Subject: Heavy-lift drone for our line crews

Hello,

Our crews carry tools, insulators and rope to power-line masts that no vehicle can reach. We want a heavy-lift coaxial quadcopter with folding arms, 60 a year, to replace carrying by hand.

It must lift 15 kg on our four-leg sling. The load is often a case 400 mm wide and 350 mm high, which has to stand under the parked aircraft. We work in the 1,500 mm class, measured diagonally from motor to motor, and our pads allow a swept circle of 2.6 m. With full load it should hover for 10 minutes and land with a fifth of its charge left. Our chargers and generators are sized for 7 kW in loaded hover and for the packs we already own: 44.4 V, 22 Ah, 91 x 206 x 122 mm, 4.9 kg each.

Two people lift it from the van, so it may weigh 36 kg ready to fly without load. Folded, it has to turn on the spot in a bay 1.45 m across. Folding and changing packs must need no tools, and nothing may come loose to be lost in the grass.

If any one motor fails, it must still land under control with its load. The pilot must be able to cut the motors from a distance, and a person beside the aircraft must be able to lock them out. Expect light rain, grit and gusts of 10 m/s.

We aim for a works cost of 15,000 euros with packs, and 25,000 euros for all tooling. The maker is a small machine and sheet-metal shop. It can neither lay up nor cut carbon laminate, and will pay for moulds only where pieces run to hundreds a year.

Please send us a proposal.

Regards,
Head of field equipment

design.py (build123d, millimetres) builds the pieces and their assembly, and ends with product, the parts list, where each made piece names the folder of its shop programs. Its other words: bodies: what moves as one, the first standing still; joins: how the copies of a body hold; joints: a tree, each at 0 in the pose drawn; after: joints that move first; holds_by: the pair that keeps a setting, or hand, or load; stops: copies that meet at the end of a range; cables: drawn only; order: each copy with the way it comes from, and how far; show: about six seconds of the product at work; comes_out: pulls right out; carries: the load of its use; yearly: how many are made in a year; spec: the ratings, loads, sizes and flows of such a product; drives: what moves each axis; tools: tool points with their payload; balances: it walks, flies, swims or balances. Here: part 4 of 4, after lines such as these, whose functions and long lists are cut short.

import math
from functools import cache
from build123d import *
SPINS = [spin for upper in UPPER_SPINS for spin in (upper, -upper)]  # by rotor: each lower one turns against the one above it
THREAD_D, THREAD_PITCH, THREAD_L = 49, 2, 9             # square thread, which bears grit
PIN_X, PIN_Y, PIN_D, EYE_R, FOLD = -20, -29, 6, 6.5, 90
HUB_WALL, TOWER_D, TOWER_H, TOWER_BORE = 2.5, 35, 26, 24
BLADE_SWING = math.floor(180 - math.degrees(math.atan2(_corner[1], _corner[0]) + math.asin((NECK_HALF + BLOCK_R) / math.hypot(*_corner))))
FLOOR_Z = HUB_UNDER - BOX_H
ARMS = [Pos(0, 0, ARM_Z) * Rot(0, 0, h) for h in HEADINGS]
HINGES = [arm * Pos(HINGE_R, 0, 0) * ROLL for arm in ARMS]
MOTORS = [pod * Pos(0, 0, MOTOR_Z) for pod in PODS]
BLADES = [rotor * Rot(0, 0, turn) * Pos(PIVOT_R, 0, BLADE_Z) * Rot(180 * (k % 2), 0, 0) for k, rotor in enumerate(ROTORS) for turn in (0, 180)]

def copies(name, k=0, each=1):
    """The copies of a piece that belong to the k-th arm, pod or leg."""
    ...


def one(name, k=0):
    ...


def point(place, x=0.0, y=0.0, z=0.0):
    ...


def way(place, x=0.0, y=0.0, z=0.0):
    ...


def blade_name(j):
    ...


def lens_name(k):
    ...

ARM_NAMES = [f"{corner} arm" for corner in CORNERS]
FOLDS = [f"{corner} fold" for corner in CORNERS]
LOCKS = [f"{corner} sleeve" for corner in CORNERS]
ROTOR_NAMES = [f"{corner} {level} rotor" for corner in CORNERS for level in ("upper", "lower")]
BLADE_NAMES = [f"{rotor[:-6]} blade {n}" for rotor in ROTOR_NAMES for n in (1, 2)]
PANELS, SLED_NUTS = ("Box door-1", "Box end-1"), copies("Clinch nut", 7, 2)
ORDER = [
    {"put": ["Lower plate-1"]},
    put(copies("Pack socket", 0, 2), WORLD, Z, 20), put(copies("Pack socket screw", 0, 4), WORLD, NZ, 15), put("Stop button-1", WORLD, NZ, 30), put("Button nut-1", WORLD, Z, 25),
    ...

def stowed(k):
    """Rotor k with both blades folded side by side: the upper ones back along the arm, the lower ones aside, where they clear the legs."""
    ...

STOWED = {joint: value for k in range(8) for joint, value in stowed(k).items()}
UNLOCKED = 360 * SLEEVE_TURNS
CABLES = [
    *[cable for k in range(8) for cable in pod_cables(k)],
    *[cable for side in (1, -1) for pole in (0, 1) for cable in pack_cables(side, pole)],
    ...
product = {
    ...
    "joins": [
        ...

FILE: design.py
        *[[one("Lamp board", k), lens_name(k), "glue"] for k in range(8)],
        # Wire seals, bungs and foam sleeves hold by their own squeeze
        *[[one("Wire seal", k), one("Controller case", k), "press"] for k in range(8)],
        *[[one("Root bung", a), one("Arm root", a), "press"] for a in range(4)],
        *[[grommet, one("Controller lid", k), "snap"] for k in range(8) for grommet in copies("Grommet", k, 3)],
        *[[one("Tube bush", a), one("Arm tube", a), "glue"] for a in range(4)],
        *[[one(name, k), one("Leg", k), "clamp"] for k in range(4) for name in ("Leg stay", "Skid tee")],
        *[[one(name, k), one("Skid", k // 2), how] for k in range(4) for name, how in (("Skid tee", "clamp"), ("Skid sleeve", "press"))],
        *[[one("Clinch nut", n), one("Box side", n // 3) if n < 6 else PANELS[(n - 6) // 4], "press"] for n in range(14)],
        *[[nut, "Pack tray-1", "press"] for nut in SLED_NUTS],
        # The straps are drawn tight through the tray's slots and close by hook and loop
        *[[strap, held, "tie"] for strap in copies("Pack strap", 0, 2) for held in copies("Battery pack", 0, 2) + ["Pack tray-1"]],
        *[[one("Motor socket", k), "Power board-1", "solder"] for k in range(8)],
        *[[one("Pack fuse", k), "Power board-1", "solder"] for k in range(2)],
        # The plugs hold by their contact springs, and come out by hand
        *[[one(f"{name} plug", k), one(f"{name} socket", k), "press"] for name, count in (("Motor", 8), ("Pack", 2)) for k in range(count)],
        *[[one("Phase pin", n), one("Phase socket", n), "press"] for n in range(24)],
        *[[damper, plate, "snap"] for damper in copies("Damper", 0, 4) for plate in ("Upper plate-1", "Autopilot tray-1")],
        # Receivers, radio and autopilot sit on double-sided foam tape
        *[[name, "Upper plate-1", "glue"] for name in ("Telemetry radio-1", "Control receiver-1")],
        ["Autopilot-1", "Autopilot tray-1", "glue"], ["Satellite receiver-1", "Compass deck-1", "glue"], ["Pack mat-1", "Pack tray-1", "glue"],
    ],
    "joints": [
        # Open, the sleeve presses the two fittings' cones together. Folded, the arm hangs at the lowest point of its swing, and its weight keeps it there
        *[{"name": FOLDS[a], "type": "hinge", "on": "frame", "moves": ARM_NAMES[a], "at": point(HINGES[a], PIN_X, PIN_Y), "axis": way(HINGES[a], z=-1), "range": [0, FOLD],
           "after": {LOCKS[a]: UNLOCKED, **stowed(2 * a), **stowed(2 * a + 1)}, "holds_by": [one("Outer fitting", a), one("Inner fitting", a)]} for a in range(4)],
        *[{"name": LOCKS[a], "type": "screw", "on": ARM_NAMES[a], "moves": LOCKS[a], "at": point(HINGES[a]), "axis": way(ARMS[a], 1), "pitch": THREAD_PITCH, "range": [0, UNLOCKED],
           "comes_out": True, "holds_by": [one("Sleeve O-ring", a), one("Outer fitting", a)]} for a in range(4)],
        *[{"name": ROTOR_NAMES[k], "type": "hinge", "on": ARM_NAMES[k // 2], "moves": ROTOR_NAMES[k], "at": point(MOTORS[k], z=TOWER_H / 2), "axis": [0, 0, 1]} for k in range(8)],
        # A wave spring gives each blade 0.3 N m of friction, whatever the root's thickness; in flight the blade stands out by centrifugal force
        *[{"name": BLADE_NAMES[j], "type": "hinge", "on": ROTOR_NAMES[j // 2], "moves": BLADE_NAMES[j], "at": point(BLADES[j]), "axis": [0, 0, 1], "range": [-BLADE_SWING, BLADE_SWING],
           "holds_by": [one("Blade washer", 4 * (j // 2) + j % 2), blade_name(j)]} for j in range(16)],
    ],
    "stops": [
        *[{"joint": FOLDS[a], "at": at, "between": [one(name, a), one("Inner fitting", a)]} for a in range(4) for at, name in ((0, "Outer fitting"), (FOLD, "Hinge link"))],
        *[{"joint": BLADE_NAMES[j], "at": at, "between": [blade_name(j), one("Propeller hub", j // 2)]} for j in range(16) for at in (-BLADE_SWING, BLADE_SWING)],
    ],
    # 0.095 N m/A: 32 A give 3 N m, 63 A give 6 N m. At 44.4 V the propeller turns 4,000 rpm and lifts 140 N.
    # The torque goes from magnets through bell to hub; the key turns the shaft with them, so the end screw carries none, whichever way the rotor turns.
    "drives": [{"joint": ROTOR_NAMES[k], "by": [one("Stator", k), one("Magnet ring", k)], "rated": 3, "peak": 6, "speed": 4000 * 6, "brake": False} for k in range(8)],
    "tools": [{"on": "Load eye-1", "at": [0, 0, FLOOR_Z - 20], "payload_kg": 15}],
    "carries": [{"on": copies("Load eye", 0, 4), "newtons": 150}],
    "cables": CABLES,
    "order": ORDER,
    "show": [
        {"move": {name: spin * 360 for name, spin in zip(ROTOR_NAMES, SPINS)}, "seconds": 1, "steady": True},
        {"move": {name: spin * 1800 for name, spin in zip(ROTOR_NAMES, SPINS)}, "seconds": 2.5, "steady": True},
        {"move": {**STOWED, **{name: spin * 2160 + STOWED[name] for name, spin in zip(ROTOR_NAMES, SPINS)}, **{name: UNLOCKED for name in LOCKS}}, "seconds": 1.5},
        {"move": {name: FOLD for name in FOLDS}, "seconds": 1.5},
    ],
    "spec": {"grams": 29000, "volts": 44.4, "watts": 7000},
}
